Hi, I'd like you to start on a new drone. Police, fire crews and site-security firms keep asking us for a surveillance multirotor with a stabilised day and thermal camera underneath. We'd build it to order, one customer at a time, about 60 a year. These buyers pay for a premium tool, so reliability comes before cost. We're a small precision machine shop: we have no carbon work, and no big dies or moulds can pay back at this volume.

It goes through a van door ready to fly, so keep it within 1.1 m each way over the turning propellers and 600 mm tall. With the heaviest head it must stay under 9 kg. I want about 16 minutes of hover with the standard head and a fifth of the charge left. Some customers will later bring heads of up to 1.5 kg, and must be able to swap them on site without rewiring. If any one motor stops, it still has to come down under control. It'll get caught in showers, land on rough verges sloping up to 15°, and take landings at three times its weight. Leave 150 mm of air under the camera.

The camera must turn round and round without unwinding, look from 15° above the horizon to straight down, and follow at 100°/s. The two cameras are chosen: 26 x 22 mm and 21 x 21 mm across the body, both 32 mm long with the lens. Our chargers take six-cell, 21.6 V lithium-ion packs with XT60 plugs. Last thing: someone standing next to it must be able to make the propellers dead by hand, even if the electronics have hung.

# The design

The motor failure decides the layout, so I start there. Four single rotors can't lose one. Eight can, either in a flat ring or in four stacked pairs. A flat ring within 1.1 m, with 30 mm between discs, allows propellers of about 300 mm: 0.57 m² of disc in all. Four stacked pairs of 16 inch propellers (406 mm) sweep 0.52 m², so the ring gains little air. It needs eight arms, though, with twice the clamps and more metal round the camera's view. I take the pairs.

The motors stand 400 mm from the centre, on arms 43.5° from the sideways axis. Over the discs that gives 986 by 957 mm, with at least 144 mm between neighbouring discs.

**Lift, and one motor out**

I estimate 7.1 kg ready to fly with a 0.7 kg head, so 7.9 kg with a 1.5 kg one. A single rotor should lift 2.3 kgf and a pair 1.6 times that, or 14.7 kgf over four arms. With one motor stopped, its partner must hold a quarter of the weight: 7.9 / 4 = 1.98 kgf. That takes about 0.45 x 1.98 / 2.3 = 0.39 N·m, above the motor's rated 0.3 but below its 0.45 peak. It's enough to come down, not to carry on working. How long the motor bears that heat isn't shown; its maker must be asked.

Hover needs about 1,100 W. With four fifths of that reaching the shafts at 4,500 rpm, each motor gives 110 W / 471 rad/s = 0.23 N·m, within its rating. Two packs of 21.6 V and 9 Ah hold 389 Wh, and 80% of that lasts 17 minutes. Hover draws 51 A, or 25 A through each XT60 plug. At full throttle, eight motors at 19 A take 152 A, or 76 A from each pack, which is rated 90 A. The plugs carry 60 A steadily and 180 A at peak, so full throttle is for short bursts only.

**Frame**

We don't work carbon, so the frame is aluminium. That costs mass, but every piece can be sawn, cut from sheet, milled or turned here. The arms are 20 x 1.5 mm 6061 tube. At full thrust a pair pulls 36 N, and the outer clamp's edge is 310 mm inboard: 11.2 N·m on a section modulus of 375 mm³, or 30 MPa. A 16 x 1 tube would be strong enough too, but its tip would rise 3.9 mm instead of 1.4, and the flight controller would feel that. The tube also takes two motor leads and the light's lead inside.

Two 2 mm plates of 7075, 24 mm apart, hold each arm in two milled clamps 24 mm apart. The clamp halves leave a 0.5 mm gap, so the bolts squeeze the tube and not just the stack. A dowel in the inner clamp enters a slot in the tube's root and sets its angle, which keeps the motors upright. At the tip, two like milled halves pinch the tube and carry one motor each.

**Legs and the camera's view**

Retracting legs would clear the view, but they add two drives and two hinges that must take every landing. I keep the legs fixed: one flat-oval strut a side, leaning 18°, on skids 384 mm apart. The struts are 30 mm wide and stand about 126 mm from the ball's centre at its own height, so each hides some 14° of the horizon.

Three times the heaviest weight, shared by two legs, is 116 N each. At the socket's mouth this bends the strut with 116 x 86 mm = 10 N·m, or 29 MPa in a 30 x 15 x 1 tube. At the inner leg bolts the moment is 116 x 109 mm = 12.6 N·m. A milled block between the plates there passes it on as a push and a pull of about 490 N in the two sheets, so the lower sheet doesn't have to carry it all in bending.

The skids are 450 mm long, so their end rings stand 192 mm ahead of the mass and 222 mm behind. On 300 mm skids the front rings would stand 117 mm ahead, and it would tip nose-down at about 20°, which leaves little on a 15° verge. The length costs strength. If a leg's 116 N lands on one end ring, it bends the 10 x 2 tube with 116 x 181 mm = 21 N·m at the T-joint's edge: 246 MPa, about half the yield of 7075. The joint passes on 116 x 207 mm = 24 N·m. That makes 20 MPa in its nylon tang and 14 MPa of pull in its sleeve's collars, against about 45, and adds 51 MPa in the strut. If one ring touches first on a slope and takes all 232 N, the tube reaches 492 MPa, about its yield.

The packs sit outside the frame, one a side. Underneath they'd crowd the camera; on top they'd cover the satellite receiver. At 144 mm long, they clear the propeller discs by about 40 mm.

**Camera head**

Both cameras sit one above the other on a milled cradle inside a 92 mm ball. Its middle drum tilts between two fixed cheeks, and the whole ball pans. I drive both axes directly. A geared drive with half a degree of backlash would shift the picture by 0.9 m at 100 m.

To reach 120°/s in 0.1 s, the drum (0.2 kg at about 30 mm radius) needs 0.004 N·m, and 5 mm of imbalance adds 0.01. The tilt motor gives 0.06 rated. The pan motor gives 0.2, against about 0.01 for the turning mass. The head hangs by a circlip on a 25 x 37 bearing, and a 17 x 26 bearing steadies the shaft's top. An 18-way slip ring lets pan run endlessly. Tilt runs from 20° up to 90° down, with a pin in a slot as hard stop just beyond.

The head's plate stands on four 12 N/mm dampers. With 0.7 kg that gives about 42 Hz, well under the rotors' 75 Hz. The dampers stand on a hatch with four screws and a keyed plug that mates as the hatch goes up, so a head changes without touching a wire.

**Making the pieces**

At 60 a year, nothing earns a large tool. Plates, trays and hatch are cut from sheet. Clamps, mounts, sockets and yoke arms are milled; the pan drive's bodies and the tilt hubs are turned, with bearing seats and their locating diameters in one chucking. The dome, drum, cheeks, pack saddles and skid joints are sintered nylon, which allows gutters, lips and bosses at no extra set-up. Only the skid rubbers are moulded, in small two-part moulds. Motors, propellers, controllers, packs, radios, cameras, bearings and slip ring are bought.

**Wiring and stopping**

Eight speed controllers hang under a power board and press on gap pads against the upper plate, which takes their heat. The flight board stands above on gel mounts. The dome is vented and lets damp air in, so both boards are varnished, with their sockets masked; joints soldered later are touched up. A latching button on the upper plate feeds the controllers' enable line directly. Released, or with its lead broken, it stops the drives whatever the processor does.

**Assembly and service**

Arms, legs and head are built first. Radios, sockets and clamps go on the lower plate, then the upper plate, with its bolts slack. Legs go on, the arms slide in over their dowels, and the bolts are tightened. Boards, dome, head and packs follow, and propellers come last. Later, four bolts free an arm once its plugs are pulled, four screws lift the dome, and a thumb screw frees a skid.

**Check against the brief**

- Size: met, 986 x 957 mm and 536 mm tall to the mast tips. The boom for the second stop button will add to the 957, with 143 mm to spare.
- Mass: met by estimate, 7.9 kg with the heaviest head.
- Hover: 17 minutes by estimate with the standard head, to be flown. A 1.5 kg head cuts it to about 14.
- One motor out: enough lift on paper, with 16% in hand at 7.9 kg. To be tested, in wind too, once the motor's heat is worked out.
- Head change: met, four screws and no wiring.
- View: endless pan and the tilt range are met. Above about 17° up, the neck's edge starts to cover the top of the daylight lens, and it shades the top of a wide picture sooner. The struts and skids stay in the picture at the sides, and on the diagonals the lower rotors enter it from about 4° up. That leaves the view up to 15° partly blocked, which is still to be settled: if the buyer won't take it, the legs must retract and the head hang about 125 mm lower. That needs longer legs, and shorter masts to stay within 600 mm.
- Cameras: met, both fit inside the ball, with 2.5 mm between lens and window.
- Following speed: met, 120°/s.
- Steady picture: not shown. Gyro and drives correct pan and tilt, but nothing levels the picture when the aircraft rolls. That needs a third axis or electronic levelling, and the shake left at 75 Hz is to be measured.
- Landing at three times the weight: the strut is lightly stressed, and the skid's tube reaches about half its yield; the joints and plates need a drop test. With the whole load on one end ring the tube has nothing in hand, so skids and T-joints must be made stouter first.
- Slope: met standing still. With the mass no higher than the arms, it tips at about 31° nose-down, as at the sides. Landing on 15°, with bumps and drift, is to be tested.
- Air under the camera: met, 166 mm.
- Showers: to be tested. Dome and pan joint shed water, and the power and flight boards are varnished, but the motors are open, with only bearing shields. So are the pack plugs and the units between the plates, which need covers or sealed types.
- Chargers: met, with six-cell 21.6 V packs on XT60 plugs.
- Stopping by hand: met by the enable line while the propellers stand still. Missed once they turn: the button is near the middle, so the hand must reach between discs 174 mm apart. Before release a second stop button in the enable line must stand on a boom between the rear discs, more than 957 / 2 = 479 mm from the middle, so the hand stays outside them. That costs a little mass, and at the arms' height the boom's tip enters the picture astern from about 12° up. Still to be worked out are the boom's fixing, the way of its lead, and a stiffness that keeps the rotors' 75 Hz from shaking the contact open in flight, which would stop every motor. The model doesn't have the boom or its button.
- Cost: not costed.

Two more weak spots remain. The head has no brakes, so it swings free when unpowered. And there's one flight board and one power board, so a spare motor doesn't cover a failure there. If either fails in flight, or the enable lead breaks, the aircraft drops on whoever is below. Doubling them or adding a parachute is still to be decided, and these buyers must be asked whether they can work under a ban on flying over people.

design.py (build123d, millimetres) builds the pieces and their assembly, and ends with product, the parts list, where each made piece names the folder of its shop programs. Its other words: bodies: what moves as one, the first standing still; joins: how the copies of a body hold; joints: a tree, each at 0 in the pose drawn; cables: drawn only; order: each copy with the way it comes from, and how far; show: about six seconds of the product at work; yearly: how many are made in a year; spec: the ratings, loads, sizes and flows of such a product; drives: what moves each axis; tools: tool points with their payload; balances: it walks, flies, swims or balances. Part 1 of 3:

FILE: design.py
"""Coaxial eight-rotor surveillance drone with a two-axis camera turret. The nose is toward -y."""
import math

from build123d import *


# ---- Threads and holes
PITCH = {2: 0.4, 2.5: 0.45, 3: 0.5}
CLEAR = {2: 2.4, 2.5: 2.9, 3: 3.4}
RUN_OUT = 3  # pitches of drilled hole under a blind thread
POINT = 140  # drill point
CLINCH_HOLE = 4.2
SMA_D, SMA_PITCH, SMA_HOLE = 6.35, 0.706, 6.8  # SMA, 1/4-36
LEAD_IN = 0.3
GLUE = 0.05
DOWEL_D, DOWEL_SLIP = 2, 0.02
BUSH_WALL, BUSH_LIP = 0.7, (0.4, 0.8)

# ---- Centre frame
ARM_Z, ARM_REACH, ARM_ANGLE = 315, 400, 43.5
PLATE_T, PLATE_GAP = 2, 24
LOWER_TOP, UPPER_Z = ARM_Z - PLATE_GAP / 2, ARM_Z + PLATE_GAP / 2
LOWER_Z, UPPER_TOP = LOWER_TOP - PLATE_T, UPPER_Z + PLATE_T
LOWER_QUARTER, UPPER_QUARTER = [(92, 34), (86, 53), (57, 84), (30, 88)], [(90, 34), (82, 49), (53, 80), (36, 88)]
PLATE_CORNER = 6
TONGUE_X, TONGUE_W = 121, 40
NECK_HOLE = 68
UPPER_OPENING = 68
CLAMP_RADII = (62, 86)
CLAMP_W, CLAMP_T, CLAMP_PITCH, CLOSING_GAP = 36, 8, 28, 0.5
SPACER_D, SPACER_THREAD = 6, 6
END_SPACERS = [(46, -76), (-32.5, -83), (-46, 76), (32.5, 83)]

# ---- Arms and motor mounts
ARM_D, ARM_WALL, ARM_ROOT, ARM_SHORT = 20, 1.5, 56, 13
ARM_L = ARM_REACH - ARM_SHORT - ARM_ROOT
COLLAR_D, COLLAR_L, ARM_DOWEL_HOLE = 24, 16, DOWEL_D + 0.2
MOUNT_H, MOUNT_D, MOUNT_ROOM, MOUNT_FLOOR = 12, 42, 34, 4
MOUNT_NOSE, NOSE_W, MOUNT_TAIL, TAIL_W, MOUNT_W, LOBE_W = 32.5, 16, 30.5, 34.5, 47, 14
MOUNT_FILLET, MOUNT_CORNER, LOBE_CORNER, MOUNT_HEEL = 3.2, 3.5, 1, 24
MOUNT_SCREWS = [(29, 4), (-26.5, 13.5)]  # clear on the +y side, tapped on the -y side
MOUNT_DOWEL_X, MOUNT_LEAD_HOLE = -19, 7
LIGHT_FROM, LIGHT_L, LIGHT_W, LIGHT_DROP, LIGHT_WALL = 278, 72, 11, 14, 1
LED_COUNT, LED_PITCH, LED_FIRST, LED_BULB = 6, 11, 11, (7, 10, 2.5)
LIGHT_BOARD = (69, 7, 0.8)
LIGHT_BOARD_DROP, LIGHT_LEAD_X, LIGHT_LEAD_HOLE = 10.6, 4.5, 6

# ---- Motors, bought whole: z from the face of the mount, insides
MOTOR_D, MOTOR_PCD, MOTOR_PILOT, PILOT_H = 52, 25, 16, 1.5  # four M3 on a 25 circle
BASE_D, BASE_T, BASE_TOP, MOTOR_LEAD, BASE_LEAD_HOLE = 44, 4.5, 21.5, (12.5, 2.5), 6
STATOR_D, STATOR_BORE, STATOR_Z, STATOR_H, SLOTS, END_TURN = 45, 16, 6.5, 14, 24, 1.5
RING_Z, RING_TOP, RING_BORE, MAGNETS, MAGNET_W, AIR_GAP = 2.5, 22.5, 49.6, 22, 5.2, 0.3
BELL_UNDER, BELL_TOP, BELL_SEAT_D, VENT_D, VENT_R, VENTS = 23, 29.5, 22, 8, 17, 6
SHAFT_D, SHAFT_END, SHAFT_COLLAR, END_PLAY = 5, -3.6, 7, 0.15

# ---- Propellers, 16 x 5.4 inch: 4 mm pilot, two M3 12 apart
PROP_PILOT, PROP_SCREWS, HUB_D, HUB_H, CAP_T = 4, 12, 20, 7, 2
BLADE = [(7, 12, 0, 5.6), (20, 18, 12, 4.6), (40, 31, 21, 3.4), (65, 39, 18, 2.9), (100, 37, 12, 2.4),
         (140, 30, 9, 1.9), (175, 22, 7, 1.5), (194, 14, 6.5, 1.2), (203, 6, 6, 0.8)]  # radius, chord, angle, thickness
PROP_POSE = [44, 35, 55, 59, 178, 7, 42, 68]
ANTICLOCKWISE = [0, 3, 5, 6]  # rotors, seen from above; even ones are the upper of a pair

# ---- Legs
LEG_Y, SKID_X, SKID_Z, LEG_LEAN = 15, 192, 7.5, 18
STRUT_W, STRUT_T, STRUT_WALL, STRUT_FROM, STRUT_TO = 30, 15, 1, 10, 299
SKID_D, SKID_WALL, SKID_L = 10, 2, 450
SKID_RING_D, SKID_RING_L, SKID_RINGS = 15, 14, (-207, -82, 82, 207)
SKID_CAP_D, SKID_CAP_L, SKID_CAP_END, RUBBER_GRIP = 12, 12, 3, 0.4
TEE_D, TEE_L, TEE_COLLAR_D, TEE_COLLAR_L, TEE_SCREW_Z, TEE_SCREW_HEAD = 13, 52, 14, 8, 26, (7, 6)
TANG_TOP, TANG_PLAY, TEE_PLAY, INSERT, INSERT_SUNK = 45, 0.15, 0.3, (4, 4), 1.6
SOCKET_MOUTH, SOCKET_WALL, SOCKET_BOLT_Z, SOCKET_FLANGE, SOCKET_FILLET, SOCKET_PLAY = 277, 2.5, 285, 5, 4.2, 0.15
LEG_SCREW_X, LEG_SCREW_PITCH, SOCKET_RIM = (83, 115), 28, 4.5
LEG_BLOCK, LEG_BLOCK_BORE, LEG_BLOCK_RELIEF = (12, 38, PLATE_GAP), 14, (12, 3)
COMPASS_Z, COMPASS_L, COMPASS_WAY_X = 140, 25, 97  # in the left strut, far from the main current
TRAY_Z = LOWER_Z - PLATE_T

# ---- Packs
PACK, PACK_X, PACK_Y, PACK_CORNER = (56, 144, 57), 124, 1, 9  # eighteen 18650 cells, three by three and two deep, and their protection board
SADDLE_W, SADDLE_H, SADDLE_PLAY, SADDLE_LIP, SADDLE_PEG, HEAD_WELL = 38, 4.5, 0.5, (24, 1.5, 5), 8, 7
PAD = (36, 18, 1.5)
STRAP_W, STRAP_T, STRAP_PITCH = 18, 1.5, 74
TRAY_Y, TRAY_L, TRAY_ROOT, TRAY_WEB = 8, 106, 76, 7
PACK_Z = LOWER_Z + SADDLE_H + PAD[2]
XT60 = (16, 8)  # XT60 mating face
INLET_FROM, INLET_L, INLET_SIDE, INLET_SCREWS, PLUG_L = 75, 33, 26.5, (5, 14), 13

# ---- Dome and aerials
DOME = [(0, 75), (14, 75), (56, 56.5), (57, 58), (60, 58), (67, 46)]  # height, half width over the facets
DOME_WALL, DOME_RIB_W, DOME_RIB = 1.6, 8, 1
DOME_LUG, LUG_D, LUG_T = (14, -80), 10, 2
DOME_VENT, DOME_VENT_Z = (30, 2.5), 54
GUTTER_HALF, GUTTER_TOP, GUTTER_T = 52, 57.5, 1.2
MAST_AT, MAST_D, MAST_H, MAST_TIP, MAST_ARM = (-14, -80), 4.5, 173, 207, 33
STUB_AT, STUB_D, STUB_H, STUB_HOLE = (-34, -22), 8, 19, 9.5
BEACON_FACET, BEACON_Z, BEACON_D, BEACON_H, STEM_D = 225, 33, 36, 7, 8
BUTTON_AT, BUTTON_EAR, BUTTON_L, STEM_HOLE = (-38, 86), 18, 12, 8.4
RADIO, RADIO_Y, RADIO_SCREW_PITCH = (56, 16, 21), -80, 40

# ---- Boards and what carries them
BOARD_T, POWER_T = 1.6, 2
POST_H, POST_THREAD = 10, 6
POWER_D, POWER_Z = 136, UPPER_TOP + POST_H
POWER_TOP = POWER_Z + POWER_T
WAY_R, WAY_D, SIGNAL_WAY, SIGNAL_WAY_D = 44, 15, (-31, 0), 9
ESC, ESC_R, ESC_PITCH, GAP_PAD = (32, 20, 8.8), 52, 22, (32, 42, 1.5)
ESC_PINS = [(-13.5, 4.5, 2), (-13.5, -4.5, 2), (3.5, 1.5, 0.7), (3.5, -1.5, 0.7)]  # x, y and diameter of plus, minus, throttle and enable
MR30, MR30_X, MR30_SOCKET_H, MR30_PLUG_H, MR30_NOSE = (5.3, 13.3), 10.5, 4, 8, (3.3, 11, 3.5)  # MR30 mating face
NOTCH_FROM, NOTCH_W, PIN_PLAY = 59, 39, 0.3
FLIGHT_W, FLIGHT_PITCH, FLIGHT_TAB, SOFT_MOUNT = 54, 45, (34, 12), (8, 15, 4)  # M3 on a 45 square
FLIGHT_Z = POWER_TOP + SOFT_MOUNT[1]
SOCKET_H, OUTLET, RIBBON_SOCKET = 4.3, (52.5, 14), (0, -30)  # JST GH, top entry
PACK_PLUS, PACK_MINUS, GIMBAL_PADS, VIDEO_PADS = (-4.5, -1), (-16, -3), (-28, -11), (27, -12)  # the second pack's pads lie opposite
FLIGHT_SOCKETS = {"power": (0, -22), "gimbal": (-22, -11), "telemetry": (-22, 11), "satellite": (22, 7), "control": (22, -8), "compass": (-22, 0)}
PACK_WIRE_HOLE = 3.75  # 12 AWG
BRACKET_SPAN, BRACKET_H, BRACKET_W, BRACKET_T, BRACKET_DECK, BRACKET_FOOT, BRACKET_EAR = 115, 33, 12, 2.4, 44, 10, 14
GNSS, FOAM_TAPE, RECEIVER, RECEIVER_R = (40, 40, 10), (34, 34, 1), (24, 16, 6), 35
DRIVER, DRIVER_AT, DRIVER_SCREW_PITCH = (22, 36, 9), (-65, 0), 28
DAMPER, DAMPER_R, PAYLOAD_CORE, PAYLOAD_ARM, PAYLOAD_HOLE = (10, 15, 4.5), 44, 48, 14, 26
PAYLOAD_ROOM, HATCH_D, HATCH_PITCH, HATCH_LOBE = 1.5, 99, (92, 28), 10
DOCK_Y, DOCK_NOSE, DOCK_WINDOW, DOCK_TONGUE = -52, (16, 5, 6), 21, 23  # the turret's plug and socket
DOCK_SOCKET, DOCK_EARS, DOCK_SCREW_PITCH = (23, 9.6, 9), (38, 4.5), 30
DOCK_PLUG, DOCK_BACK, DOCK_BACK_Y, DOCK_PLUG_PITCH = (20, 9), (20, 6, 7), 8.5, 13

# ---- Turret: z from the centre of the ball
TURRET_Y, TURRET_Z, BALL_D, TILT_POSE = 13, 212, 92, 27
TILT_UP, TILT_DOWN, TILT_OVERRUN = 20, 90, 2
DRUM_W, SHELL, SEAM = 42, 1.8, 0.5
NECK_D, NECK_WALL, NECK_FLOOR, NECK_TOP = 62, 1.5, (56, 60), 65
WINDOWS = [(26, 18, 18), (23, 21, -16.5)]  # width, height, centre above the tilt axis
PANE_U, PANE_T, PANE_LAP = 29, 1.5, 1.5
CHEEK_SCREWS, CHEEK_BOSS, CHEEK_SEAT = (40, 29), 6.5, 33
B6800, B6803, B6805 = (10, 19, 5, 12.9), (17, 26, 5, 19.9), (25, 37, 7, 28.8)  # bore, outside, width, inner ring
TILT_SEAT, DECK_SEAT, PAN_SEAT = [size[1] + 0.02 for size in (B6800, B6803, B6805)]  # room for retaining compound
PAN_BEARING_Z, PAN_MOTOR_Z, PAN_TOP_BEARING_Z, HOUSING_TOP, DECK_TOP = 64, 74, 94.5, 97, 104
PAN_MOTOR = (40, 27, 20, 12)  # stator outside and bore, rotor bore, length
NECK_LIP, NECK_DRAIN, HOUSING_BOSS, DRIP_SKIRT = (56.6, 68), (26, 2.5), (41, 62.5), 1
HOUSING_HOLE_R, HOUSING_HOLE_D, HOUSING_HOLE_PITCH = 25, 7, 22.5
PAN_PILOT, PAN_BORE, PAN_SCREW_R, DECK_SCREW_R, HANGER_SCREW_R = 13, 8, 9.5, 28, 17
SNAP_RING, SNAP_BACK, SNAP_LUG = (23.9, 1.2), 3, 4.4  # DIN 471 for a shaft of 25
SHIELD_Z, SHIELD_T, ENCODER_RING = 89, 1, (30, 2)
READ_HEAD_T, READ_HEAD_BORE, READ_HEAD_AT, READ_HEAD_R, READ_HEAD_SPREAD = 2, 22, 135, 17.3, 22
DECK_WAYS, DECK_WAY_R, DECK_WAY_D = (READ_HEAD_AT, READ_HEAD_AT + 180), 17, 4
SLIP_BODY, SLIP_FLANGE, SLIP_SCREW_R, SLIP_Z = 12.5, 24, 9, 80
YOKE_T, YOKE_D, YOKE_POST, YOKE_RING, YOKE_H, YOKE_DOWEL_PITCH, ENCODER_PITCH = 6, 58, 18, 42, 13.5, 12, 38
TILT_MOTOR, ROTOR_RELIEF, TILT_WASHER, WAVE_T, WAVE_SQUEEZE = (34, 21, 9, 7), (23, 0.4), (10.1, 12.9, 0.5), 0.25, 0.3
STOP_R, STOP_D, STOP_HOLE, STOP_SLOT, STOP_DEPTH, STOP_BOSS = 14, 4, 3.98, 4.4, 4, 37
TILT_HUB_D, TILT_HUB_T, TILT_BORE, DRUM_SCREW_R, DRUM_FLOAT = 75.6, 2.5, 6.1, 33, 0.5
CHEEK_LIP, HEAD_CONNECTOR, HEAD_CONNECTOR_Y = (1.2, 0.6), (23, 6, 4), 24.5
ENCODER_MAGNET = (6, 2.5)
CRADLE, CRADLE_U, CRADLE_SLOT, CRADLE_SCREW_PITCH, CRADLE_DOWEL_PITCH = (33, 59, 5), -7, (18, 7), 48, 38
CAMERA_SCREW_PITCH, CAMERA_BOARD, CAMERA_BOARD_PITCH = 16, (30, 40), (22, 20)

LOW, HIGH = (Align.CENTER, Align.CENTER, Align.MIN), (Align.CENTER, Align.CENTER, Align.MAX)
FLIP = Rot(180, 0, 0)


def polar(r, angle):
    return r * math.cos(math.radians(angle)), r * math.sin(math.radians(angle))


def ring_of(r, count, first=0):
    return [polar(r, first + 360 * k / count) for k in range(count)]


def grid_of(dx, dy):
    return [(sx * dx / 2, sy * dy / 2) for sx in (-1, 1) for sy in (-1, 1)]


def flat(place):
    return place.position.X, place.position.Y


# ---- Hole patterns
ARM_TURNS = [Rot(0, 0, a) for a in (-ARM_ANGLE, 180 + ARM_ANGLE, ARM_ANGLE, 180 - ARM_ANGLE)]  # front right, front left, rear right, rear left
HALF_TURNS = [Rot(0, 0, 0), Rot(0, 0, 180)]
POSTS, CAP_SCREWS = [[flat(turn * Pos(r, s * CLAMP_PITCH / 2)) for turn in ARM_TURNS for s in (-1, 1)] for r in CLAMP_RADII]
CLAMP_BOLTS = POSTS + CAP_SCREWS
CLAMP_DOWELS = [flat(turn * Pos(r, 0)) for turn in ARM_TURNS for r in CLAMP_RADII]
QUARTER_TURNS = [Rot(0, 0, 90 * k) for k in range(4)]
ESC_PLACES = [turn * Pos(ESC_R, s * ESC_PITCH / 2) for turn in QUARTER_TURNS for s in (-1, 1)]
DOCK_SCREWS = [(s * DOCK_SCREW_PITCH / 2, DOCK_Y) for s in (-1, 1)]
DOCK_PLUG_SCREWS = [(s * DOCK_PLUG_PITCH / 2, DOCK_BACK_Y) for s in (-1, 1)]
STRAP_YS = [TRAY_Y + s * STRAP_PITCH / 2 for s in (-1, 1)]
INNER_LEG_SCREWS, OUTER_LEG_SCREWS = [[(sx * x, LEG_Y + sy * LEG_SCREW_PITCH / 2) for sx in (1, -1) for sy in (-1, 1)] for x in LEG_SCREW_X]
DAMPERS = [(x, y + TURRET_Y) for x, y in ring_of(DAMPER_R, 4)]
HATCH_SCREWS = [(x, y + TURRET_Y) for x, y in grid_of(*HATCH_PITCH)]
RADIO_SCREWS = [flat(turn * Pos(s * RADIO_SCREW_PITCH / 2, RADIO_Y)) for turn in HALF_TURNS for s in (-1, 1)]
INLET_PLACES = [turn * Pos(INLET_FROM, INLET_SIDE, LOWER_TOP) for turn in ARM_TURNS[1:3]]
INLET_HOLES = [flat(place * Pos(x, 0)) for place in INLET_PLACES for x in INLET_SCREWS]
DRIVER_SCREWS = [(DRIVER_AT[0], DRIVER_AT[1] + s * DRIVER_SCREW_PITCH / 2) for s in (-1, 1)]
DOME_SCREWS = [flat(turn * Pos(*DOME_LUG)) for turn in QUARTER_TURNS]
MASTS = [flat(turn * Pos(*MAST_AT)) for turn in HALF_TURNS]
LEAD_WAYS = [flat(turn * Pos(WAY_R, 0)) for turn in ARM_TURNS]
SOFT_MOUNTS = grid_of(FLIGHT_PITCH, FLIGHT_PITCH)
MOTOR_SCREWS = ring_of(MOTOR_PCD / 2, 4, 45)
PROP_HOLES = [(0, s * PROP_SCREWS / 2) for s in (-1, 1)]
PAN_SCREWS, DECK_SCREWS, HANGER_SCREWS = ring_of(PAN_SCREW_R, 4, 45), ring_of(DECK_SCREW_R, 4, 45), ring_of(HANGER_SCREW_R, 4)
SLIP_SCREWS = ring_of(SLIP_SCREW_R, 3, 90)
DECK_WAY_PLACES = [polar(DECK_WAY_R, a) for a in DECK_WAYS]
DRIVER_WAYS = ring_of(HOUSING_HOLE_R, 2)  # over the yoke screws
HOUSING_HOLES = [polar(HOUSING_HOLE_R, 90 * k + s * HOUSING_HOLE_PITCH) for k in range(4) for s in (-1, 0, 1)]
NECK_DRAINS = ring_of(NECK_DRAIN[0], 2, 90)
READ_HEAD_SCREWS = [polar(READ_HEAD_R, READ_HEAD_AT + s * READ_HEAD_SPREAD) for s in (-1, 1)]
YOKE_X, HUB_X = DRUM_W / 2 + SEAM, CRADLE[0] / 2
YOKE_SCREWS = [(s * (YOKE_X + YOKE_T / 2), 0) for s in (1, -1)]
YOKE_DOWELS = [(x, s * YOKE_DOWEL_PITCH / 2) for x, _ in YOKE_SCREWS for s in (-1, 1)]
ENCODER_SCREWS = [(s * ENCODER_PITCH / 2, 0) for s in (-1, 1)]
DRUM_SCREWS = ring_of(DRUM_SCREW_R, 4)
CRADLE_SCREWS, CRADLE_DOWELS = [[(CRADLE_U - CRADLE[2] / 2, s * pitch / 2) for s in (-1, 1)] for pitch in (CRADLE_SCREW_PITCH, CRADLE_DOWEL_PITCH)]
CAMERA_SCREWS = [(s * CAMERA_SCREW_PITCH / 2, v) for _, _, v in WINDOWS for s in (-1, 1)]
LEG = Pos(SKID_X, 0, SKID_Z) * Rot(0, -LEG_LEAN, 0)  # z runs up the strut
TEE_SCREW = Pos(0, -STRUT_W / 2, TEE_SCREW_Z) * Rot(90, 0, 0)
SOCKET_FACE = LEG.inverse() * Pos(0, 0, TRAY_Z)  # the socket's mounting face, in the leg's own axes
SOCKET_WAY = SOCKET_FACE * Pos(COMPASS_WAY_X, 0)
SOCKET_SCREWS = [SOCKET_FACE * Pos(x, s * LEG_SCREW_PITCH / 2) for x in LEG_SCREW_X for s in (-1, 1)]


# ---- Features that many pieces share; each works at the current Locations, downward
def bore(d, depth):
    Cylinder(d / 2, depth, align=HIGH, mode=Mode.SUBTRACT)


def drilled(d, depth):
    """A blind hole that ends in the drill's point."""
    bore(d, depth)
    with Locations(Pos(0, 0, -depth) * FLIP):
        Cone(d / 2, 0, d / 2 / math.tan(math.radians(POINT / 2)), align=LOW, mode=Mode.SUBTRACT)


def tapped(d, depth):
    bore(d, depth)
    drilled(d - PITCH[d], depth + RUN_OUT * PITCH[d])


def at_height(points, z):
    return [(x, y, z) for x, y in points]


def broken(corners):
    """Corners (r, z) of a turned outline; (r, z, c) is chamfered by c."""
    points = []
    for k, corner in enumerate(corners):
        here = Vector(*corner[:2])
        for other in (corners[k - 1], corners[(k + 1) % len(corners)]) if len(corner) > 2 else [None]:
            p = here + (Vector(*other[:2]) - here).normalized() * corner[2] if other else here
            points.append((round(p.X, 4), round(p.Y, 4)))
    return points


def section(corners):
    """The half section of a turned piece."""
    with BuildSketch(Plane.XZ) as sketch:
        with BuildLine():
            Polyline(broken(corners), close=True)
        make_face()
    return sketch.sketch


def tube_section(inside, outside, z0, z1):
    return [(inside / 2, z0), (outside / 2, z0), (outside / 2, z1), (inside / 2, z1)]


# ---- Centre frame
def all_round(quarter):
    return [(sx * x, sy * y) for sx, sy in ((1, 1), (-1, 1), (-1, -1), (1, -1)) for x, y in quarter[::sx * sy]]


def make_lower_plate():
    with BuildPart() as plate:
        with BuildSketch() as outline:
            Polygon(*all_round(LOWER_QUARTER), align=None)
            fillet(outline.vertices(), PLATE_CORNER)
            with Locations((0, LEG_Y)):
                RectangleRounded(2 * TONGUE_X, TONGUE_W, PLATE_CORNER)
            with Locations((0, TURRET_Y)):
                Circle(NECK_HOLE / 2, mode=Mode.SUBTRACT)
                for angle in (0, 90):
                    SlotCenterToCenter(2 * DAMPER_R, PAYLOAD_ARM + 2 * PAYLOAD_ROOM, rotation=angle, mode=Mode.SUBTRACT)  # the payload plate passes here
            with Locations((0, DOCK_Y / 2)):
                RectangleRounded(DOCK_WINDOW, DOCK_PLUG[1] + 2 - DOCK_Y, 1, mode=Mode.SUBTRACT)  # and here the turret's plug
        extrude(amount=PLATE_T)
        with Locations(*CLAMP_BOLTS, *END_SPACERS, *INNER_LEG_SCREWS, *OUTER_LEG_SCREWS, *RADIO_SCREWS, *INLET_HOLES, *DRIVER_SCREWS, *DOCK_SCREWS):
            Hole(CLEAR[3] / 2)
        with Locations(*CLAMP_DOWELS):
            Hole(ARM_DOWEL_HOLE / 2)
        with Locations((-COMPASS_WAY_X, LEG_Y)):
            Hole(MOUNT_LEAD_HOLE / 2)
        with Locations(*HATCH_SCREWS):
            Hole(CLINCH_HOLE / 2)
    return plate.part


def make_turret_hatch():
    """With its four screws out, the turret comes down with its dampers and unplugs itself. The plug lets it in one way only."""
    with BuildPart() as hatch:
        with BuildSketch():
            Circle(HATCH_D / 2)
            with GridLocations(*HATCH_PITCH, 2, 2):
                Circle(HATCH_LOBE / 2)
            with Locations((0, (DOCK_Y - TURRET_Y) / 2)):
                RectangleRounded(DOCK_TONGUE, DOCK_TONGUE - DOCK_PLUG[1] + TURRET_Y - DOCK_Y, 2)
            Circle(NECK_HOLE / 2, mode=Mode.SUBTRACT)
        extrude(amount=PLATE_T)
        with Locations(*[(x, y + DOCK_Y - TURRET_Y) for x, y in DOCK_PLUG_SCREWS]):
            Hole(CLEAR[2] / 2)
        with Locations(*ring_of(DAMPER_R, 4), *grid_of(*HATCH_PITCH)):
            Hole(CLEAR[3] / 2)
    return hatch.part


def make_upper_plate():
    """The speed controllers lie on it, and it takes their heat through the clamps to the arms."""
    with BuildPart() as plate:
        with BuildSketch() as outline:
            Polygon(*all_round(UPPER_QUARTER), align=None)
            fillet(outline.vertices(), PLATE_CORNER)
            with Locations(BUTTON_AT):
                Circle(BUTTON_EAR / 2)
            Circle(UPPER_OPENING / 2, mode=Mode.SUBTRACT)
            for angle in (ARM_ANGLE, -ARM_ANGLE):
                SlotCenterToCenter(2 * WAY_R, WAY_D, rotation=angle, mode=Mode.SUBTRACT)
            with Locations(*[(x, y + math.copysign(SMA_HOLE, y)) for x, y in MASTS]):
                SlotCenterToCenter(2 * SMA_HOLE, SMA_HOLE, rotation=90, mode=Mode.SUBTRACT)  # a radio slides out with its jack
        extrude(amount=PLATE_T)
        with Locations(*CLAMP_BOLTS, *END_SPACERS, *INNER_LEG_SCREWS):
            Hole(CLEAR[3] / 2)
        with Locations(BUTTON_AT):
            Hole(STEM_HOLE / 2)
        with Locations(*DOME_SCREWS):
            Hole(CLINCH_HOLE / 2)
    return plate.part


def make_pack_tray():
    inner, outer = PACK_X - PACK[0] / 2, PACK_X + PACK[0] / 2
    with BuildPart() as tray:
        with BuildSketch() as outline:
            with Locations(((inner - TRAY_WEB + outer) / 2, TRAY_Y)):
                Rectangle(outer - inner + TRAY_WEB, TRAY_L)
            with Locations((TRAY_ROOT, LEG_Y)):
                Rectangle(inner - TRAY_ROOT, TONGUE_W, align=(Align.MIN, Align.CENTER))
            fillet(outline.vertices(), 4)
            with Locations(*[(inner - 1.5, y) for y in STRAP_YS]):
                SlotCenterToCenter(STRAP_W + 1, 3, rotation=90, mode=Mode.SUBTRACT)  # strap slots
        extrude(amount=PLATE_T)
        with Locations(*INNER_LEG_SCREWS[:2], *OUTER_LEG_SCREWS[:2]):
            Hole(CLEAR[3] / 2)
        with Locations(*[(PACK_X, y) for y in STRAP_YS]):
            Hole((SADDLE_PEG + SADDLE_PLAY) / 2)
        with Locations((COMPASS_WAY_X, LEG_Y)):
            Hole(MOUNT_LEAD_HOLE / 2)
    return tray.part


def make_pack_saddle():
    """It bridges the plate's tongue, stands above the leg screws' heads, and stops the pack at both ends."""
    lip_w, lip_t, lip_h = SADDLE_LIP
    length, seat = PACK[1] + 2 * lip_t, SADDLE_H + PAD[2]
    with BuildPart() as saddle:
        with BuildSketch(Plane.YZ):
            Rectangle(length, seat + lip_h, align=(Align.CENTER, Align.MIN))
            with Locations((0, seat + PACK[2] / 2)):
                RectangleRounded(PACK[1] + 2 * SADDLE_PLAY, PACK[2] + 2 * SADDLE_PLAY, PACK_CORNER + SADDLE_PLAY, mode=Mode.SUBTRACT)
            Rectangle(PACK[1] - PACK_CORNER, PACK[2], mode=Mode.SUBTRACT)
        extrude(amount=lip_w / 2, both=True)
        with BuildSketch():
            RectangleRounded(SADDLE_W, length, (SADDLE_W - lip_w) / 2)
        extrude(amount=SADDLE_H)
        with Locations((0, LEG_Y - PACK_Y)):
            Box(SADDLE_W, TONGUE_W + 2 * SADDLE_PLAY, PLATE_T + SADDLE_PLAY, align=LOW, mode=Mode.SUBTRACT)
            with GridLocations(2 * (PACK_X - LEG_SCREW_X[1]), LEG_SCREW_PITCH, 2, 2):
                Hole(HEAD_WELL / 2)
        with Locations(*[(0, y - PACK_Y) for y in STRAP_YS]):
            Cylinder(SADDLE_PEG / 2, PLATE_T - 0.2, align=HIGH)
    return saddle.part


def make_pack_pad():
    with BuildPart() as pad:
        with BuildSketch():
            RectangleRounded(*PAD[:2], 3)
        extrude(amount=PAD[2])
    return pad.part


def make_payload_plate():
    with BuildPart() as plate:
        with BuildSketch():
            Circle(PAYLOAD_CORE / 2)
            for angle in (0, 90):
                SlotCenterToCenter(2 * DAMPER_R, PAYLOAD_ARM, rotation=angle)
            Circle(PAYLOAD_HOLE / 2, mode=Mode.SUBTRACT)
            SlotCenterToCenter(2 * DECK_WAY_R, DECK_WAY_D + 4 * BUSH_LIP[0], rotation=DECK_WAYS[0], mode=Mode.SUBTRACT)
        extrude(amount=PLATE_T)
        with Locations(*ring_of(DAMPER_R, 4), *HANGER_SCREWS):
            Hole(CLEAR[3] / 2)
    return plate.part


def clamp_outline():
    with BuildSketch(Plane.YZ) as outline:
        with Locations((0, CLOSING_GAP / 2)):
            Rectangle(CLAMP_W, (PLATE_GAP - CLOSING_GAP) / 2, align=(Align.CENTER, Align.MIN))
        Circle(ARM_D / 2, mode=Mode.SUBTRACT)
    return outline.sketch


def make_arm_clamp():
    """The half that stands on the lower plate, on its dowel; the arm runs along x, and z points down."""
    with BuildPart() as clamp:
        extrude(clamp_outline(), CLAMP_T / 2, both=True)
        with GridLocations(0, CLAMP_PITCH, 1, 2):
            Hole(CLEAR[3] / 2)
        Hole(DOWEL_D / 2)
    return clamp.part


def make_clamp_cap():
    """The half that hangs under the upper plate. Its threads take that plate's screws from above, and the clamp's bolts from below."""
    with BuildPart() as cap:
        extrude(clamp_outline(), CLAMP_T / 2, both=True)
        with GridLocations(0, CLAMP_PITCH, 1, 2):
            Hole(3 / 2)
    return cap.part


SPACER_CORE = 3 - PITCH[3]
SPACER_SECTION = [(SPACER_CORE / 2, 0), (SPACER_D / 2, 0, 0.2), (SPACER_D / 2, PLATE_GAP, 0.2), (SPACER_CORE / 2, PLATE_GAP)]


def make_spacer():
    with BuildPart() as spacer:
        revolve(section(SPACER_SECTION), Axis.Z)
        with Locations(FLIP, Pos(0, 0, PLATE_GAP)):
            bore(3, SPACER_THREAD)
    return spacer.part


# ---- Arms
ARM_HOLES = [(LIGHT_FROM + LIGHT_LEAD_X, -1, LIGHT_LEAD_HOLE), *[(ARM_REACH + MOUNT_DOWEL_X, side, ARM_DOWEL_HOLE) for side in (-1, 1)]]  # x, top or underside, diameter


def root_slot():
    """The arm slides into its slack clamps until this slot is home on the root dowel"""
    with BuildSketch() as slot:
        with Locations((ARM_ROOT, 0)):
            SlotCenterToCenter(2 * (CLAMP_RADII[0] - ARM_ROOT), ARM_DOWEL_HOLE)
    return slot.sketch


def make_arm():
    with BuildPart() as arm:
        with BuildSketch(Plane.YZ.offset(ARM_ROOT)):
            Circle(ARM_D / 2)
            Circle(ARM_D / 2 - ARM_WALL, mode=Mode.SUBTRACT)
        extrude(amount=ARM_L)
        for x, side, d in ARM_HOLES:
            with Locations(Plane((x, 0, side * ARM_D / 2), z_dir=(0, 0, side))):
                bore(d, ARM_D / 2)
        extrude(root_slot(), ARM_D / 2, dir=(0, 0, -1), mode=Mode.SUBTRACT)
    return arm.part


COLLAR_SECTION = [(ARM_D / 2 + GLUE, 0, LEAD_IN), (COLLAR_D / 2, 0, 0.8), (COLLAR_D / 2, COLLAR_L, LEAD_IN), (ARM_D / 2 + GLUE, COLLAR_L, LEAD_IN)]


def make_arm_collar():
    with BuildPart() as collar:
        revolve(section(COLLAR_SECTION), Axis.Z)
    return collar.part


def mount_outline():
    with BuildSketch() as outline:
        Circle(MOUNT_D / 2)
        Rectangle(MOUNT_NOSE, NOSE_W, align=(Align.MIN, Align.CENTER))
        Rectangle(MOUNT_TAIL, TAIL_W, align=(Align.MAX, Align.CENTER))
        Rectangle(LOBE_W, MOUNT_W)
        fillet([v for v in outline.vertices() if abs(v.X) > MOUNT_D / 2], MOUNT_CORNER)
        fillet([v for v in outline.vertices() if abs(v.Y) > MOUNT_D / 2], LOBE_CORNER)
        hollows = [v for v in outline.vertices() if abs(math.hypot(v.X, v.Y) - MOUNT_D / 2) < 0.01]
        fillet(hollows, MOUNT_FILLET)
    return outline.sketch


def make_motor_mount():
    """The upper of two like halves. They meet at the nose, and their tails pinch the arm."""
    with BuildPart() as mount:
        extrude(mount_outline(), MOUNT_H)
        with Locations((MOUNT_HEEL, 0, 0)):
            Box(2 * MOUNT_W, 2 * MOUNT_W, CLOSING_GAP, align=(Align.MAX, Align.CENTER, Align.CENTER), mode=Mode.SUBTRACT)
        Cylinder(MOUNT_ROOM / 2, MOUNT_H - MOUNT_FLOOR, align=LOW, mode=Mode.SUBTRACT)
        with Locations(Plane.YZ.offset(-ARM_SHORT)):
            bore(ARM_D, MOUNT_TAIL)
        Hole(MOTOR_PILOT / 2)
        with Locations(*MOTOR_SCREWS, *MOUNT_SCREWS):
            Hole(CLEAR[3] / 2)
        with Locations(*[(x, -y) for x, y in MOUNT_SCREWS]):
            Hole(3 / 2)
        with Locations(MOTOR_LEAD):
            Hole(MOUNT_LEAD_HOLE / 2)
        with Locations((MOUNT_DOWEL_X, 0)):
            Hole(DOWEL_D / 2)
    return mount.part


LEDS = [LED_FIRST + k * LED_PITCH for k in range(LED_COUNT)]


def make_light_lens():
    length, width, thick = LIGHT_BOARD
    with BuildPart() as lens:
        with BuildSketch(Plane.XY.offset(-LIGHT_DROP)):
            with Locations((LIGHT_L / 2, 0)):
                RectangleRounded(LIGHT_L, LIGHT_W, 2)
        extrude(amount=LIGHT_DROP / 2)
        with Locations(Plane.YZ.offset(LIGHT_L + 1)):
            bore(ARM_D + GLUE, LIGHT_L + 2)
        with BuildSketch(Plane.XY.offset(-LIGHT_DROP)):
            with Locations(*[(x, 0) for x in LEDS]):
                RectangleRounded(*LED_BULB[:2], 2)
        extrude(amount=-LED_BULB[2], taper=25)
        with Locations((LIGHT_L / 2, 0, -LIGHT_BOARD_DROP - thick)):
            Box(length + 0.6, width + 0.6, ARM_D / 2, align=LOW, mode=Mode.SUBTRACT)
        with Locations((LIGHT_L / 2, 0, LIGHT_WALL - LIGHT_DROP)):
            Box(length + 0.6, width - 2, ARM_D / 2, align=LOW, mode=Mode.SUBTRACT)
    return lens.part


def make_light_board():
    with BuildPart() as board:
        Box(*LIGHT_BOARD, align=LOW)
    return board.part


# ---- Motors: a catalogue outrunner, balanced by its maker; its bearings are left undrawn
def make_motor_base():
    pilot, tube = (MOTOR_PILOT - GLUE) / 2, STATOR_BORE / 2
    with BuildPart() as base:
        revolve(section([(SHAFT_D / 2 + GLUE, -PILOT_H), (pilot, -PILOT_H, LEAD_IN), (pilot, 0), (BASE_D / 2, 0, LEAD_IN), (BASE_D / 2, BASE_T, LEAD_IN),
                         (tube + 1, BASE_T), (tube + 1, STATOR_Z), (tube, STATOR_Z), (tube, BASE_TOP), (SHAFT_D / 2 + GLUE, BASE_TOP)]), Axis.Z)
        with Locations(*MOTOR_SCREWS):
            Hole(3 / 2)
        with Locations(MOTOR_LEAD):
            Hole(BASE_LEAD_HOLE / 2)
    return base.part


def make_motor_bell():
    collar_z, spigot_z, pilot, rim = -PILOT_H - END_PLAY, STATOR_Z + STATOR_H + 0.2, (PROP_PILOT - GLUE) / 2, MOTOR_D / 2 - 0.3
    with BuildPart() as bell:
        revolve(section([(0, SHAFT_END), (SHAFT_COLLAR / 2, SHAFT_END), (SHAFT_COLLAR / 2, collar_z), (SHAFT_D / 2, collar_z), (SHAFT_D / 2, BASE_TOP),
                         (SHAFT_COLLAR / 2, BASE_TOP), (SHAFT_COLLAR / 2, BELL_UNDER), (RING_BORE / 2 - 1.5, BELL_UNDER), (RING_BORE / 2 - 1.5, spigot_z),
                         (RING_BORE / 2, spigot_z), (RING_BORE / 2, RING_TOP), (rim, RING_TOP), (rim, RING_TOP + 1), (MOTOR_D / 2 - 4, RING_TOP + 3.5),
                         (BELL_SEAT_D / 2, BELL_TOP), (pilot, BELL_TOP), (pilot, BELL_TOP + HUB_H - 1, LEAD_IN), (0, BELL_TOP + HUB_H - 1)]), Axis.Z)
        with Locations(*ring_of(VENT_R, VENTS)):
            Hole(VENT_D / 2)
        with Locations(*at_height(PROP_HOLES, BELL_TOP)):
            bore(3, BELL_TOP - BELL_UNDER)
    return bell.part


def make_motor_stator():
    tip = STATOR_D / 2
    with BuildPart() as stator:
        with BuildSketch(Plane.XY.offset(STATOR_Z)):
            Circle(tip)
            Circle(STATOR_BORE / 2, mode=Mode.SUBTRACT)
            with PolarLocations(0, SLOTS, 180 / SLOTS):
                Polygon((12, -0.7), (tip + 1, -1.5), (tip + 1, 1.5), (12, 0.7), align=None, mode=Mode.SUBTRACT)
        extrude(amount=STATOR_H)
        with BuildSketch(Plane.XY.offset(STATOR_Z - END_TURN)):
            with PolarLocations(0, SLOTS):
                Polygon((12.5, -1.4), (tip - 1.5, -2.5), (tip - 1.5, 2.5), (12.5, 1.4), align=None)
        extrude(amount=STATOR_H + 2 * END_TURN)
    return stator.part


def make_magnet_ring():
    with BuildPart() as ring:
        revolve(section(tube_section(RING_BORE, MOTOR_D, RING_Z, RING_TOP)), Axis.Z)
        with BuildSketch(Plane.XY.offset(STATOR_Z)):
            with PolarLocations(STATOR_D / 2 + AIR_GAP, MAGNETS):
                Rectangle(2.2, MAGNET_W, align=(Align.MIN, Align.CENTER))
        extrude(amount=STATOR_H)
    return ring.part


def make_propeller(hand):
    """hand 1 turns anticlockwise, seen from above, and -1 clockwise; both blow downward."""
    with BuildPart() as propeller:
        for turn in HALF_TURNS:
            for radius, chord, angle, thick in BLADE:
                camber = 0.04 * chord * (radius > HUB_D)
                with BuildSketch(Plane(turn * Pos(radius, 0, HUB_H / 2) * Rot(hand * angle, 0, 0) * Plane.YZ.location)):
                    with BuildLine():
                        nose, tail = (hand * 0.42 * chord, 0), (-hand * 0.58 * chord, 0)
                        for side in (1, -1):
                            Spline(nose, (hand * 0.3 * chord, camber / 2 + side * 0.4 * thick), (hand * 0.05 * chord, camber + side * 0.5 * thick),
                                   (-hand * 0.3 * chord, 0.7 * camber + side * 0.3 * thick), tail)
                    make_face()
            loft()
        Cylinder(HUB_D / 2, HUB_H, rotation=(0, 0, 90), align=LOW)
        Hole(PROP_PILOT / 2)
        with Locations(*PROP_HOLES):
            Hole(3.2 / 2)
    return propeller.part


def make_propeller_cap():
    with BuildPart() as cap:
        Cylinder(HUB_D / 2, CAP_T, align=LOW)
        with Locations(*PROP_HOLES):
            Hole(CLEAR[3] / 2)
    return cap.part


# ---- Legs, in the leg's own axes
def make_strut():
    with BuildPart() as strut:
        with BuildSketch(Plane.XY.offset(STRUT_FROM)):
            SlotOverall(STRUT_W, STRUT_T, rotation=90)
            SlotOverall(STRUT_W - 2 * STRUT_WALL, STRUT_T - 2 * STRUT_WALL, rotation=90, mode=Mode.SUBTRACT)
        extrude(amount=STRUT_TO - STRUT_FROM)
        with Locations(Pos(0, 0, SOCKET_BOLT_Z) * Rot(0, 90, 0)):
            Hole(CLEAR[3] / 2)
        with Locations(TEE_SCREW):
            bore(CLEAR[3], STRUT_W / 2)
    return strut.part


def socket_outline():
    """The socket seen along the skid: a flange on a leaning sleeve."""
    half, rise = STRUT_T / 2 + SOCKET_WALL, math.tan(math.radians(LEG_LEAN))
    corner = lambda x, drop: ((SOCKET_FACE * Pos(x, 0, -drop)).position.X, (SOCKET_FACE * Pos(x, 0, -drop)).position.Z)
    inner, outer = LEG_SCREW_X[0] - SOCKET_RIM, LEG_SCREW_X[1] + SOCKET_RIM
    x0, z0 = corner(inner, SOCKET_FLANGE)
    roots = [(x, z0 - (x - x0) * rise) for x in (-half, half)]
    with BuildSketch(Plane.XZ) as outline:
        with BuildLine():
            Polyline((-half, SOCKET_MOUTH), (half, SOCKET_MOUTH), roots[1], corner(outer, SOCKET_FLANGE), corner(outer, 0), corner(inner, 0), (x0, z0), roots[0], close=True)
        make_face()
        fillet([v for v in outline.vertices() if any(math.dist((v.X, v.Y), root) < 0.01 for root in roots)], SOCKET_FILLET)
    return outline.sketch


SOCKET_W, SOCKET_THREAD = STRUT_W + 2 * SOCKET_WALL, 12


def make_leg_socket():
    with BuildPart() as socket:
        extrude(socket_outline(), SOCKET_W / 2, both=True)
        with BuildSketch(Plane.XY.offset(SOCKET_MOUTH)):
            SlotOverall(STRUT_W + 2 * SOCKET_PLAY, STRUT_T + 2 * SOCKET_PLAY, rotation=90)
        extrude(amount=STRUT_TO - SOCKET_MOUTH, mode=Mode.SUBTRACT)
        with Locations(Pos(0, 0, SOCKET_BOLT_Z) * Rot(0, 90, 0)):
            Hole(CLEAR[3] / 2)
        with Locations(*SOCKET_SCREWS):
            bore(3, SOCKET_THREAD)
        with Locations(SOCKET_WAY):
            bore(MOUNT_LEAD_HOLE, SOCKET_THREAD)
    return socket.part


LEG_BLOCK_BORE_Z = (PLATE_GAP - LEG_BLOCK_RELIEF[1]) / 2


def make_leg_block():
    """It takes the leg's moment into both centre plates."""
    with BuildPart() as block:
        Box(*LEG_BLOCK, align=LOW)
        with Locations((0, -LEG_SCREW_PITCH / 2), (0, LEG_SCREW_PITCH / 2)):
            Hole(CLEAR[3] / 2)
        with Locations((0, 0, PLATE_GAP)):
            Box(LEG_BLOCK[0], *LEG_BLOCK_RELIEF, align=HIGH, mode=Mode.SUBTRACT)  # room for a dome nut
        with Locations(Pos(0, 0, LEG_BLOCK_BORE_Z) * Rot(0, 90, 0)):
            Hole(LEG_BLOCK_BORE / 2)
    return block.part


def make_t_joint():
    """With its knurled screw out, the skid comes off the strut."""
    inside = 2 * STRUT_WALL + 2 * TANG_PLAY
    with BuildPart() as tee:
        with BuildSketch():
            SlotOverall(STRUT_W, STRUT_T, rotation=90)
        extrude(amount=STRUT_FROM)
        with BuildSketch():
            SlotOverall(STRUT_W - inside, STRUT_T - inside, rotation=90)
        extrude(amount=TANG_TOP)
        chamfer(tee.edges().group_by(Axis.Z)[-1], 1)
        Cylinder(TEE_D / 2, TEE_L, rotation=(90, 0, 0))
        with Locations(*[(0, s * (TEE_L - TEE_COLLAR_L) / 2, 0) for s in (-1, 1)]):
            Cylinder(TEE_COLLAR_D / 2, TEE_COLLAR_L, rotation=(90, 0, 0))
        with Locations(Rot(90, 0, 0)):
            Hole((SKID_D + TEE_PLAY) / 2)
        with Locations(TEE_SCREW):
            bore(INSERT[0], INSERT_SUNK + INSERT[1])
            bore(CLEAR[3], STRUT_W / 2)
        with Locations(Rot(0, 90, 0)):
            Hole(CLEAR[2] / 2)
    return tee.part


def make_skid():
    with BuildPart() as skid:
        with BuildSketch(Plane.XZ):
            Circle(SKID_D / 2)
            Circle(SKID_D / 2 - SKID_WALL, mode=Mode.SUBTRACT)
        extrude(amount=SKID_L / 2, both=True)
        with Locations(Rot(0, 90, 0)):
            Hole(ARM_DOWEL_HOLE / 2)
    return skid.part


def make_compass():
    """Its foam sleeve is drawn as squeezed in the strut"""
    with BuildPart() as compass:
        with BuildSketch():
            SlotOverall(STRUT_W - 2 * STRUT_WALL, STRUT_T - 2 * STRUT_WALL, rotation=90)
        extrude(amount=COMPASS_L)
        chamfer(compass.edges().group_by(Axis.Z)[0], 1)
    return compass.part


RUBBER_BORE = SKID_D - RUBBER_GRIP


def make_skid_ring():
    with BuildPart() as ring:
        with BuildSketch(Plane.XZ):
            with BuildLine():
                crown = ThreePointArc((SKID_D / 2 + 1, -SKID_RING_L / 2), (SKID_RING_D / 2, 0), (SKID_D / 2 + 1, SKID_RING_L / 2))
                Polyline(crown @ 1, (RUBBER_BORE / 2, SKID_RING_L / 2), (RUBBER_BORE / 2, -SKID_RING_L / 2), crown @ 0)
            make_face()
        revolve(axis=Axis.Z)
    return ring.part


def make_skid_cap():
    with BuildPart() as cap:
        with Locations((0, 0, SKID_CAP_END)):
            Cylinder(SKID_CAP_D / 2, SKID_CAP_L, align=HIGH)
        fillet(cap.edges().sort_by(Axis.Z)[-1], 4)
        bore(RUBBER_BORE, SKID_CAP_L)
    return cap.part


# ---- Packs
def make_pack():
    with BuildPart() as pack:
        Box(*PACK, align=LOW)
        fillet(pack.edges(), PACK_CORNER)
    return pack.part


def make_pack_strap():
    drop = PACK_Z - TRAY_Z
    with BuildPart() as strap:
        with BuildSketch(Plane.XZ) as loop:
            with Locations((0, -drop)):
                Rectangle(PACK[0], PACK[2] + drop, align=(Align.CENTER, Align.MIN))
            fillet(loop.vertices().group_by(Axis.Y)[-1], PACK_CORNER)
            room = loop.face()
            offset(amount=STRAP_T)
            add(room, mode=Mode.SUBTRACT)
        extrude(amount=STRAP_W / 2, both=True)
    return strap.part


def make_pack_socket():
    with BuildPart() as socket:
        Box(INLET_L, *XT60, align=(Align.MIN, Align.CENTER, Align.MIN))
        chamfer(socket.edges().filter_by(Axis.X).group_by(Axis.Y)[-1], 2)
        with Locations((INLET_L, 0, XT60[1] / 2)):
            Box(14, XT60[0] - 5, XT60[1] - 2, mode=Mode.SUBTRACT)
        with Locations(*[Pos(x, 0, 0) * FLIP for x in INLET_SCREWS]):
            bore(3, 5.5)
    return socket.part


def make_pack_plug():
    with BuildPart() as plug:
        Box(PLUG_L, *XT60, align=(Align.MIN, Align.CENTER, Align.MIN))
        chamfer(plug.edges().filter_by(Axis.X).group_by(Axis.Y)[-1], 2)
        with Locations((0, 0, XT60[1] / 2)):
            Box(14, XT60[0] - 5, XT60[1] - 2)
    return plug.part


# ---- Dome, aerials and electronics
OCTAGON = {"side_count": 8, "major_radius": False, "rotation": 22.5}
DOME_SLOPE = math.degrees(math.atan2(DOME[1][1] - DOME[2][1], DOME[2][0] - DOME[1][0]))


def dome_half(z):
    return DOME[1][1] - (z - DOME[1][0]) * math.tan(math.radians(DOME_SLOPE))


def facet(angle, z):
    """A place on one of the dome's sloping facets, with z outward."""
    return Rot(0, 0, angle) * Pos(dome_half(z), 0, z) * Rot(0, 90 - DOME_SLOPE, 0)


def faceted(rows, grown=0):
    with BuildPart() as body:
        for z, half in rows:
            with BuildSketch(Plane.XY.offset(z)):
                RegularPolygon(half + grown, **OCTAGON)
        loft(ruled=True)
    return body.part


def make_dome():
    sill = DOME_VENT_Z - DOME_VENT[1] / 2
    with BuildPart() as ribs:
        add(faceted(DOME[:3], DOME_RIB))
        with BuildSketch():
            with PolarLocations(0, 4, 22.5, 180):
                Rectangle(4 * DOME[0][1], DOME_RIB_W)
        extrude(amount=DOME[-1][0], mode=Mode.INTERSECT)
    with BuildPart() as dome:
        add(faceted(DOME))
        add(ribs.part)
        with BuildSketch():
            with PolarLocations(0, 4):
                with Locations((DOME_LUG[0], DOME_LUG[1] + LUG_D / 2)):
                    SlotCenterToCenter(LUG_D, LUG_D, rotation=90)
        extrude(amount=LUG_T)
        add(faceted([*DOME[:3], (DOME[4][0] - 1, DOME[2][1] - 1), (DOME[5][0] - DOME_WALL, DOME[5][1] + 1)], -DOME_WALL - 0.1), mode=Mode.SUBTRACT)
        with Locations(*DOME_SCREWS):
            Hole(CLEAR[3] / 2, LUG_T)
        # Warm air leaves under the rim; a gutter behind the slots turns rain out again
        with BuildSketch(Plane.XY.offset(sill)):
            RegularPolygon(dome_half(sill) - DOME_WALL / 2, **OCTAGON)
            RegularPolygon(GUTTER_HALF, **OCTAGON, mode=Mode.SUBTRACT)
        extrude(amount=-GUTTER_T)
        with BuildSketch(Plane.XY.offset(GUTTER_TOP)):
            RegularPolygon(GUTTER_HALF, **OCTAGON)
            RegularPolygon(GUTTER_HALF - GUTTER_T, **OCTAGON, mode=Mode.SUBTRACT)
        extrude(amount=sill - GUTTER_T - GUTTER_TOP)
        with BuildSketch(*[Plane.YZ.rotated((0, 0, 45 * k)).offset(GUTTER_HALF + 1) for k in range(8)]):
            with Locations((0, DOME_VENT_Z)):
                RectangleRounded(*DOME_VENT, 1)
        extrude(amount=10, mode=Mode.SUBTRACT)
        for place, d in ((facet(BEACON_FACET, BEACON_Z), STEM_HOLE), (Pos(*STUB_AT, DOME[-1][0]), STUB_HOLE)):
            with Locations(place):
                Hole(d / 2, 2 * DOME_WALL)
    return dome.part


def make_mast():
    with BuildPart() as mast:
        with BuildSketch():
            RegularPolygon(4, 6, major_radius=False)
        extrude(amount=9)
        revolve(section([(0, 9), (3.6, 9), (3.2, 30), (MAST_D / 2, 58), (MAST_D / 2, MAST_H + 2), (1.2, MAST_H + 5), (1, MAST_TIP), (0, MAST_TIP)]), Axis.Z)
        with Locations(Plane.YZ.offset(0).location * Pos(0, MAST_H)):
            Cylinder(1.5, MAST_ARM, align=LOW)
        with Locations(FLIP):
            bore(SMA_D, 7)
    return mast.part


def make_stub_antenna():
    """It stands on the receiver bracket, and the dome lifts off over it."""
    with BuildPart() as stub:
        Cylinder(STUB_D / 2, UPPER_TOP + DOME[-1][0] + STUB_H - POWER_TOP - BRACKET_H, align=LOW)
        fillet(stub.edges().sort_by(Axis.Z)[-1], 3)
        Cylinder(SMA_D / 2, 7, align=HIGH)
    return stub.part


def make_panel_nut(thread, flats):
    with BuildPart() as nut:
        with BuildSketch():
            RegularPolygon(flats / 2, 6, major_radius=False)
        extrude(amount=1.8)
        Hole(thread / 2)
    return nut.part


def make_beacon():
    with BuildPart() as beacon:
        with BuildSketch(Plane.XZ):
            Ellipse(BEACON_D / 2, BEACON_H)
            Rectangle(BEACON_D, BEACON_D, align=(Align.MIN, Align.MIN), mode=Mode.INTERSECT)
        revolve(axis=Axis.Z)
        Cylinder(STEM_D / 2, 5, align=HIGH)
    return beacon.part


def make_arming_button():
    with BuildPart() as button:
        revolve(section([(0, -BUTTON_L), (STEM_D / 2, -BUTTON_L), (STEM_D / 2, 0), (6, 0), (6, 1.5, 0.5), (3, 1.5), (3, 3.5, 0.5), (0, 3.5)]), Axis.Z)
    return button.part


JACK_TOP = UPPER_TOP - LOWER_TOP + 6


def make_radio():
    with BuildPart() as radio:
        Box(*RADIO, align=LOW)
        fillet(radio.edges().filter_by(Axis.Z), 1.5)
        with Locations((MAST_AT[0], MAST_AT[1] - RADIO_Y, RADIO[2])):
            Cylinder(4.5, PLATE_GAP - RADIO[2] - 0.4, align=LOW)
            Cylinder(SMA_D / 2, JACK_TOP - RADIO[2], align=LOW)
        with Locations(*[Pos(s * RADIO_SCREW_PITCH / 2, 0, 0) * FLIP for s in (-1, 1)]):
            bore(3, 6)
    return radio.part

def make_power_board():
    with BuildPart() as board:
        with BuildSketch():
            Circle(POWER_D / 2)
            with PolarLocations(NOTCH_FROM, 4):
                RectangleRounded(NOTCH_W, NOTCH_W, 2, align=(Align.MIN, Align.CENTER), mode=Mode.SUBTRACT)
        extrude(amount=POWER_T)
        with Locations(*POSTS, *SOFT_MOUNTS):
            Hole(3.2 / 2)
        with Locations(*LEAD_WAYS):
            Hole(WAY_D / 2)
        with Locations(SIGNAL_WAY):
            Hole(SIGNAL_WAY_D / 2)
        with Locations(*[(s * x, s * y) for x, y in (PACK_PLUS, PACK_MINUS) for s in (1, -1)]):
            Hole(PACK_WIRE_HOLE / 2)
        for x, y, d in ESC_PINS:
            with Locations(*[place * Pos(x, y) for place in ESC_PLACES]):
                Hole((d + PIN_PLAY) / 2)
    return board.part


def make_flight_board():
    with BuildPart() as board:
        with BuildSketch() as outline:
            RectangleRounded(FLIGHT_W, FLIGHT_W, (FLIGHT_W - FLIGHT_PITCH) / 2)
            Rectangle(FLIGHT_TAB[0], FLIGHT_W / 2 + FLIGHT_TAB[1], align=(Align.CENTER, Align.MIN))
            fillet([v for v in outline.vertices() if abs(v.X) == FLIGHT_TAB[0] / 2], 0.8)
        extrude(amount=BOARD_T)
        with Locations(*SOFT_MOUNTS):
            Hole(3.2 / 2)
    return board.part


def make_speed_controller():
    """It hangs under the power board by its pins, which are soldered from above; its flat underside is its heat spreader."""
    with BuildPart() as esc:
        Box(*ESC, align=HIGH)
        for x, y, d in ESC_PINS:
            with Locations((x, y)):
                Cylinder(d / 2, POWER_T + 1.5, align=LOW)
        with Locations((MR30_X, 0)):
            Box(*MR30, MR30_SOCKET_H, align=LOW)
        with Locations((MR30_X, 0, MR30_SOCKET_H)):
            Box(*MR30_NOSE, align=HIGH, mode=Mode.SUBTRACT)
    return esc.part


def make_motor_plug():
    with BuildPart() as plug:
        Box(*MR30, MR30_PLUG_H, align=LOW)
        fillet(plug.edges().filter_by(Axis.Z).group_by(Axis.Y)[-1], 2)
        Box(*MR30_NOSE, align=HIGH)
    return plug.part


def make_slab(size):
    with BuildPart() as slab:
        Box(*size, align=LOW)
    return slab.part


def make_receiver_bracket():
    """x runs along the front right arm."""
    stub = flat(ARM_TURNS[0].inverse() * Pos(*STUB_AT))
    with BuildPart() as bracket:
        with BuildSketch(Plane.XZ) as arch:
            Rectangle(BRACKET_SPAN, BRACKET_H, align=(Align.CENTER, Align.MIN))
            Rectangle(BRACKET_SPAN - 2 * BRACKET_T, BRACKET_H - BRACKET_T, align=(Align.CENTER, Align.MIN), mode=Mode.SUBTRACT)
            fillet(arch.vertices().group_by(Axis.Y)[-2], 8)
            fillet(arch.vertices().group_by(Axis.Y)[-1], 4)
        extrude(amount=BRACKET_W / 2, both=True)
        with BuildSketch():
            with GridLocations(2 * CLAMP_RADII[0], 0, 2, 1):
                SlotCenterToCenter(CLAMP_PITCH, BRACKET_FOOT, rotation=90)
        extrude(amount=BRACKET_T)
        with BuildSketch(Plane.XY.offset(BRACKET_H)):
            RectangleRounded(BRACKET_DECK, BRACKET_DECK, 6)
            RectangleRounded(2 * RECEIVER_R + RECEIVER[0], RECEIVER[1], 2)
            SlotCenterPoint((stub[0], stub[1] / 2), stub, BRACKET_EAR)
        extrude(amount=-BRACKET_T)
        with Locations(*grid_of(2 * CLAMP_RADII[0], CLAMP_PITCH)):
            Hole(CLEAR[3] / 2)
        with Locations(stub):
            Hole(SMA_HOLE / 2)
    return bracket.part


def make_satellite_receiver():
    with BuildPart() as receiver:
        with BuildSketch():
            RectangleRounded(*GNSS[:2], 4)
        extrude(amount=GNSS[2] - 4)
        Box(25, 25, GNSS[2], align=LOW)
    return receiver.part


def make_control_receiver():
    with BuildPart() as receiver:
        Box(*RECEIVER, align=LOW)
        fillet(receiver.edges().filter_by(Axis.Z), 2)
    return receiver.part


def make_gimbal_controller():
    with BuildPart() as controller:
        Box(*DRIVER, align=LOW)
        fillet(controller.edges().filter_by(Axis.Z), 2)
        with Locations(*[Pos(0, s * DRIVER_SCREW_PITCH / 2, 0) * FLIP for s in (-1, 1)]):
            bore(3, 6)
    return controller.part


def make_bobbin(d, height, insert):
    """A rubber mount with a blind M3 insert in each end; only its waist flexes."""
    with BuildPart() as bobbin:
        revolve(section([(0, 0), (d / 2, 0), (d / 2, insert), (d / 2 - 1, height / 2), (d / 2, height - insert), (d / 2, height), (0, height)]), Axis.Z)
        with Locations(FLIP, Pos(0, 0, height)):
            bore(3, insert + 0.5)
    return bobbin.part


def make_board_post():
    with BuildPart() as post:
        with BuildSketch():
            RegularPolygon(5.5 / 2, 6, major_radius=False)
        extrude(amount=POST_H)
        Cylinder(3 / 2, POST_THREAD, align=HIGH)
        with Locations((0, 0, POST_H)):
            bore(3, POST_THREAD)
    return post.part


def make_turret_socket():
    """It stands on the lower plate, over the window."""
    with BuildPart() as socket:
        Box(*DOCK_SOCKET, align=LOW)
        Box(DOCK_EARS[0], DOCK_SOCKET[1], DOCK_EARS[1], align=LOW)
        Box(*DOCK_NOSE, align=LOW, mode=Mode.SUBTRACT)
        with GridLocations(DOCK_SCREW_PITCH, 0, 2, 1):
            Hole(3 / 2)
    return socket.part


def make_turret_plug():
    """It stands on the hatch; the leads enter its back."""
    with BuildPart() as plug:
        Box(DOCK_NOSE[0], DOCK_NOSE[1], PLATE_T + DOCK_NOSE[2], align=LOW)
        chamfer(plug.edges().group_by(Axis.Z)[-1], 1)
        with Locations((0, DOCK_BACK_Y / 2)):
            Box(DOCK_PLUG[0], DOCK_PLUG[1] + DOCK_BACK_Y - 3, PLATE_T, align=LOW)
        with Locations((0, DOCK_BACK_Y)):
            Box(*DOCK_BACK, align=LOW)
        with Locations(*[Pos(x, y) * FLIP for x, y in DOCK_PLUG_SCREWS]):
            bore(2, DOCK_BACK[2] - 2)
    return plug.part


# ---- Turret: pan drive
HOUSING_Z, PAN_BEARING_TOP = NECK_TOP + SEAM, PAN_BEARING_Z + B6805[2]
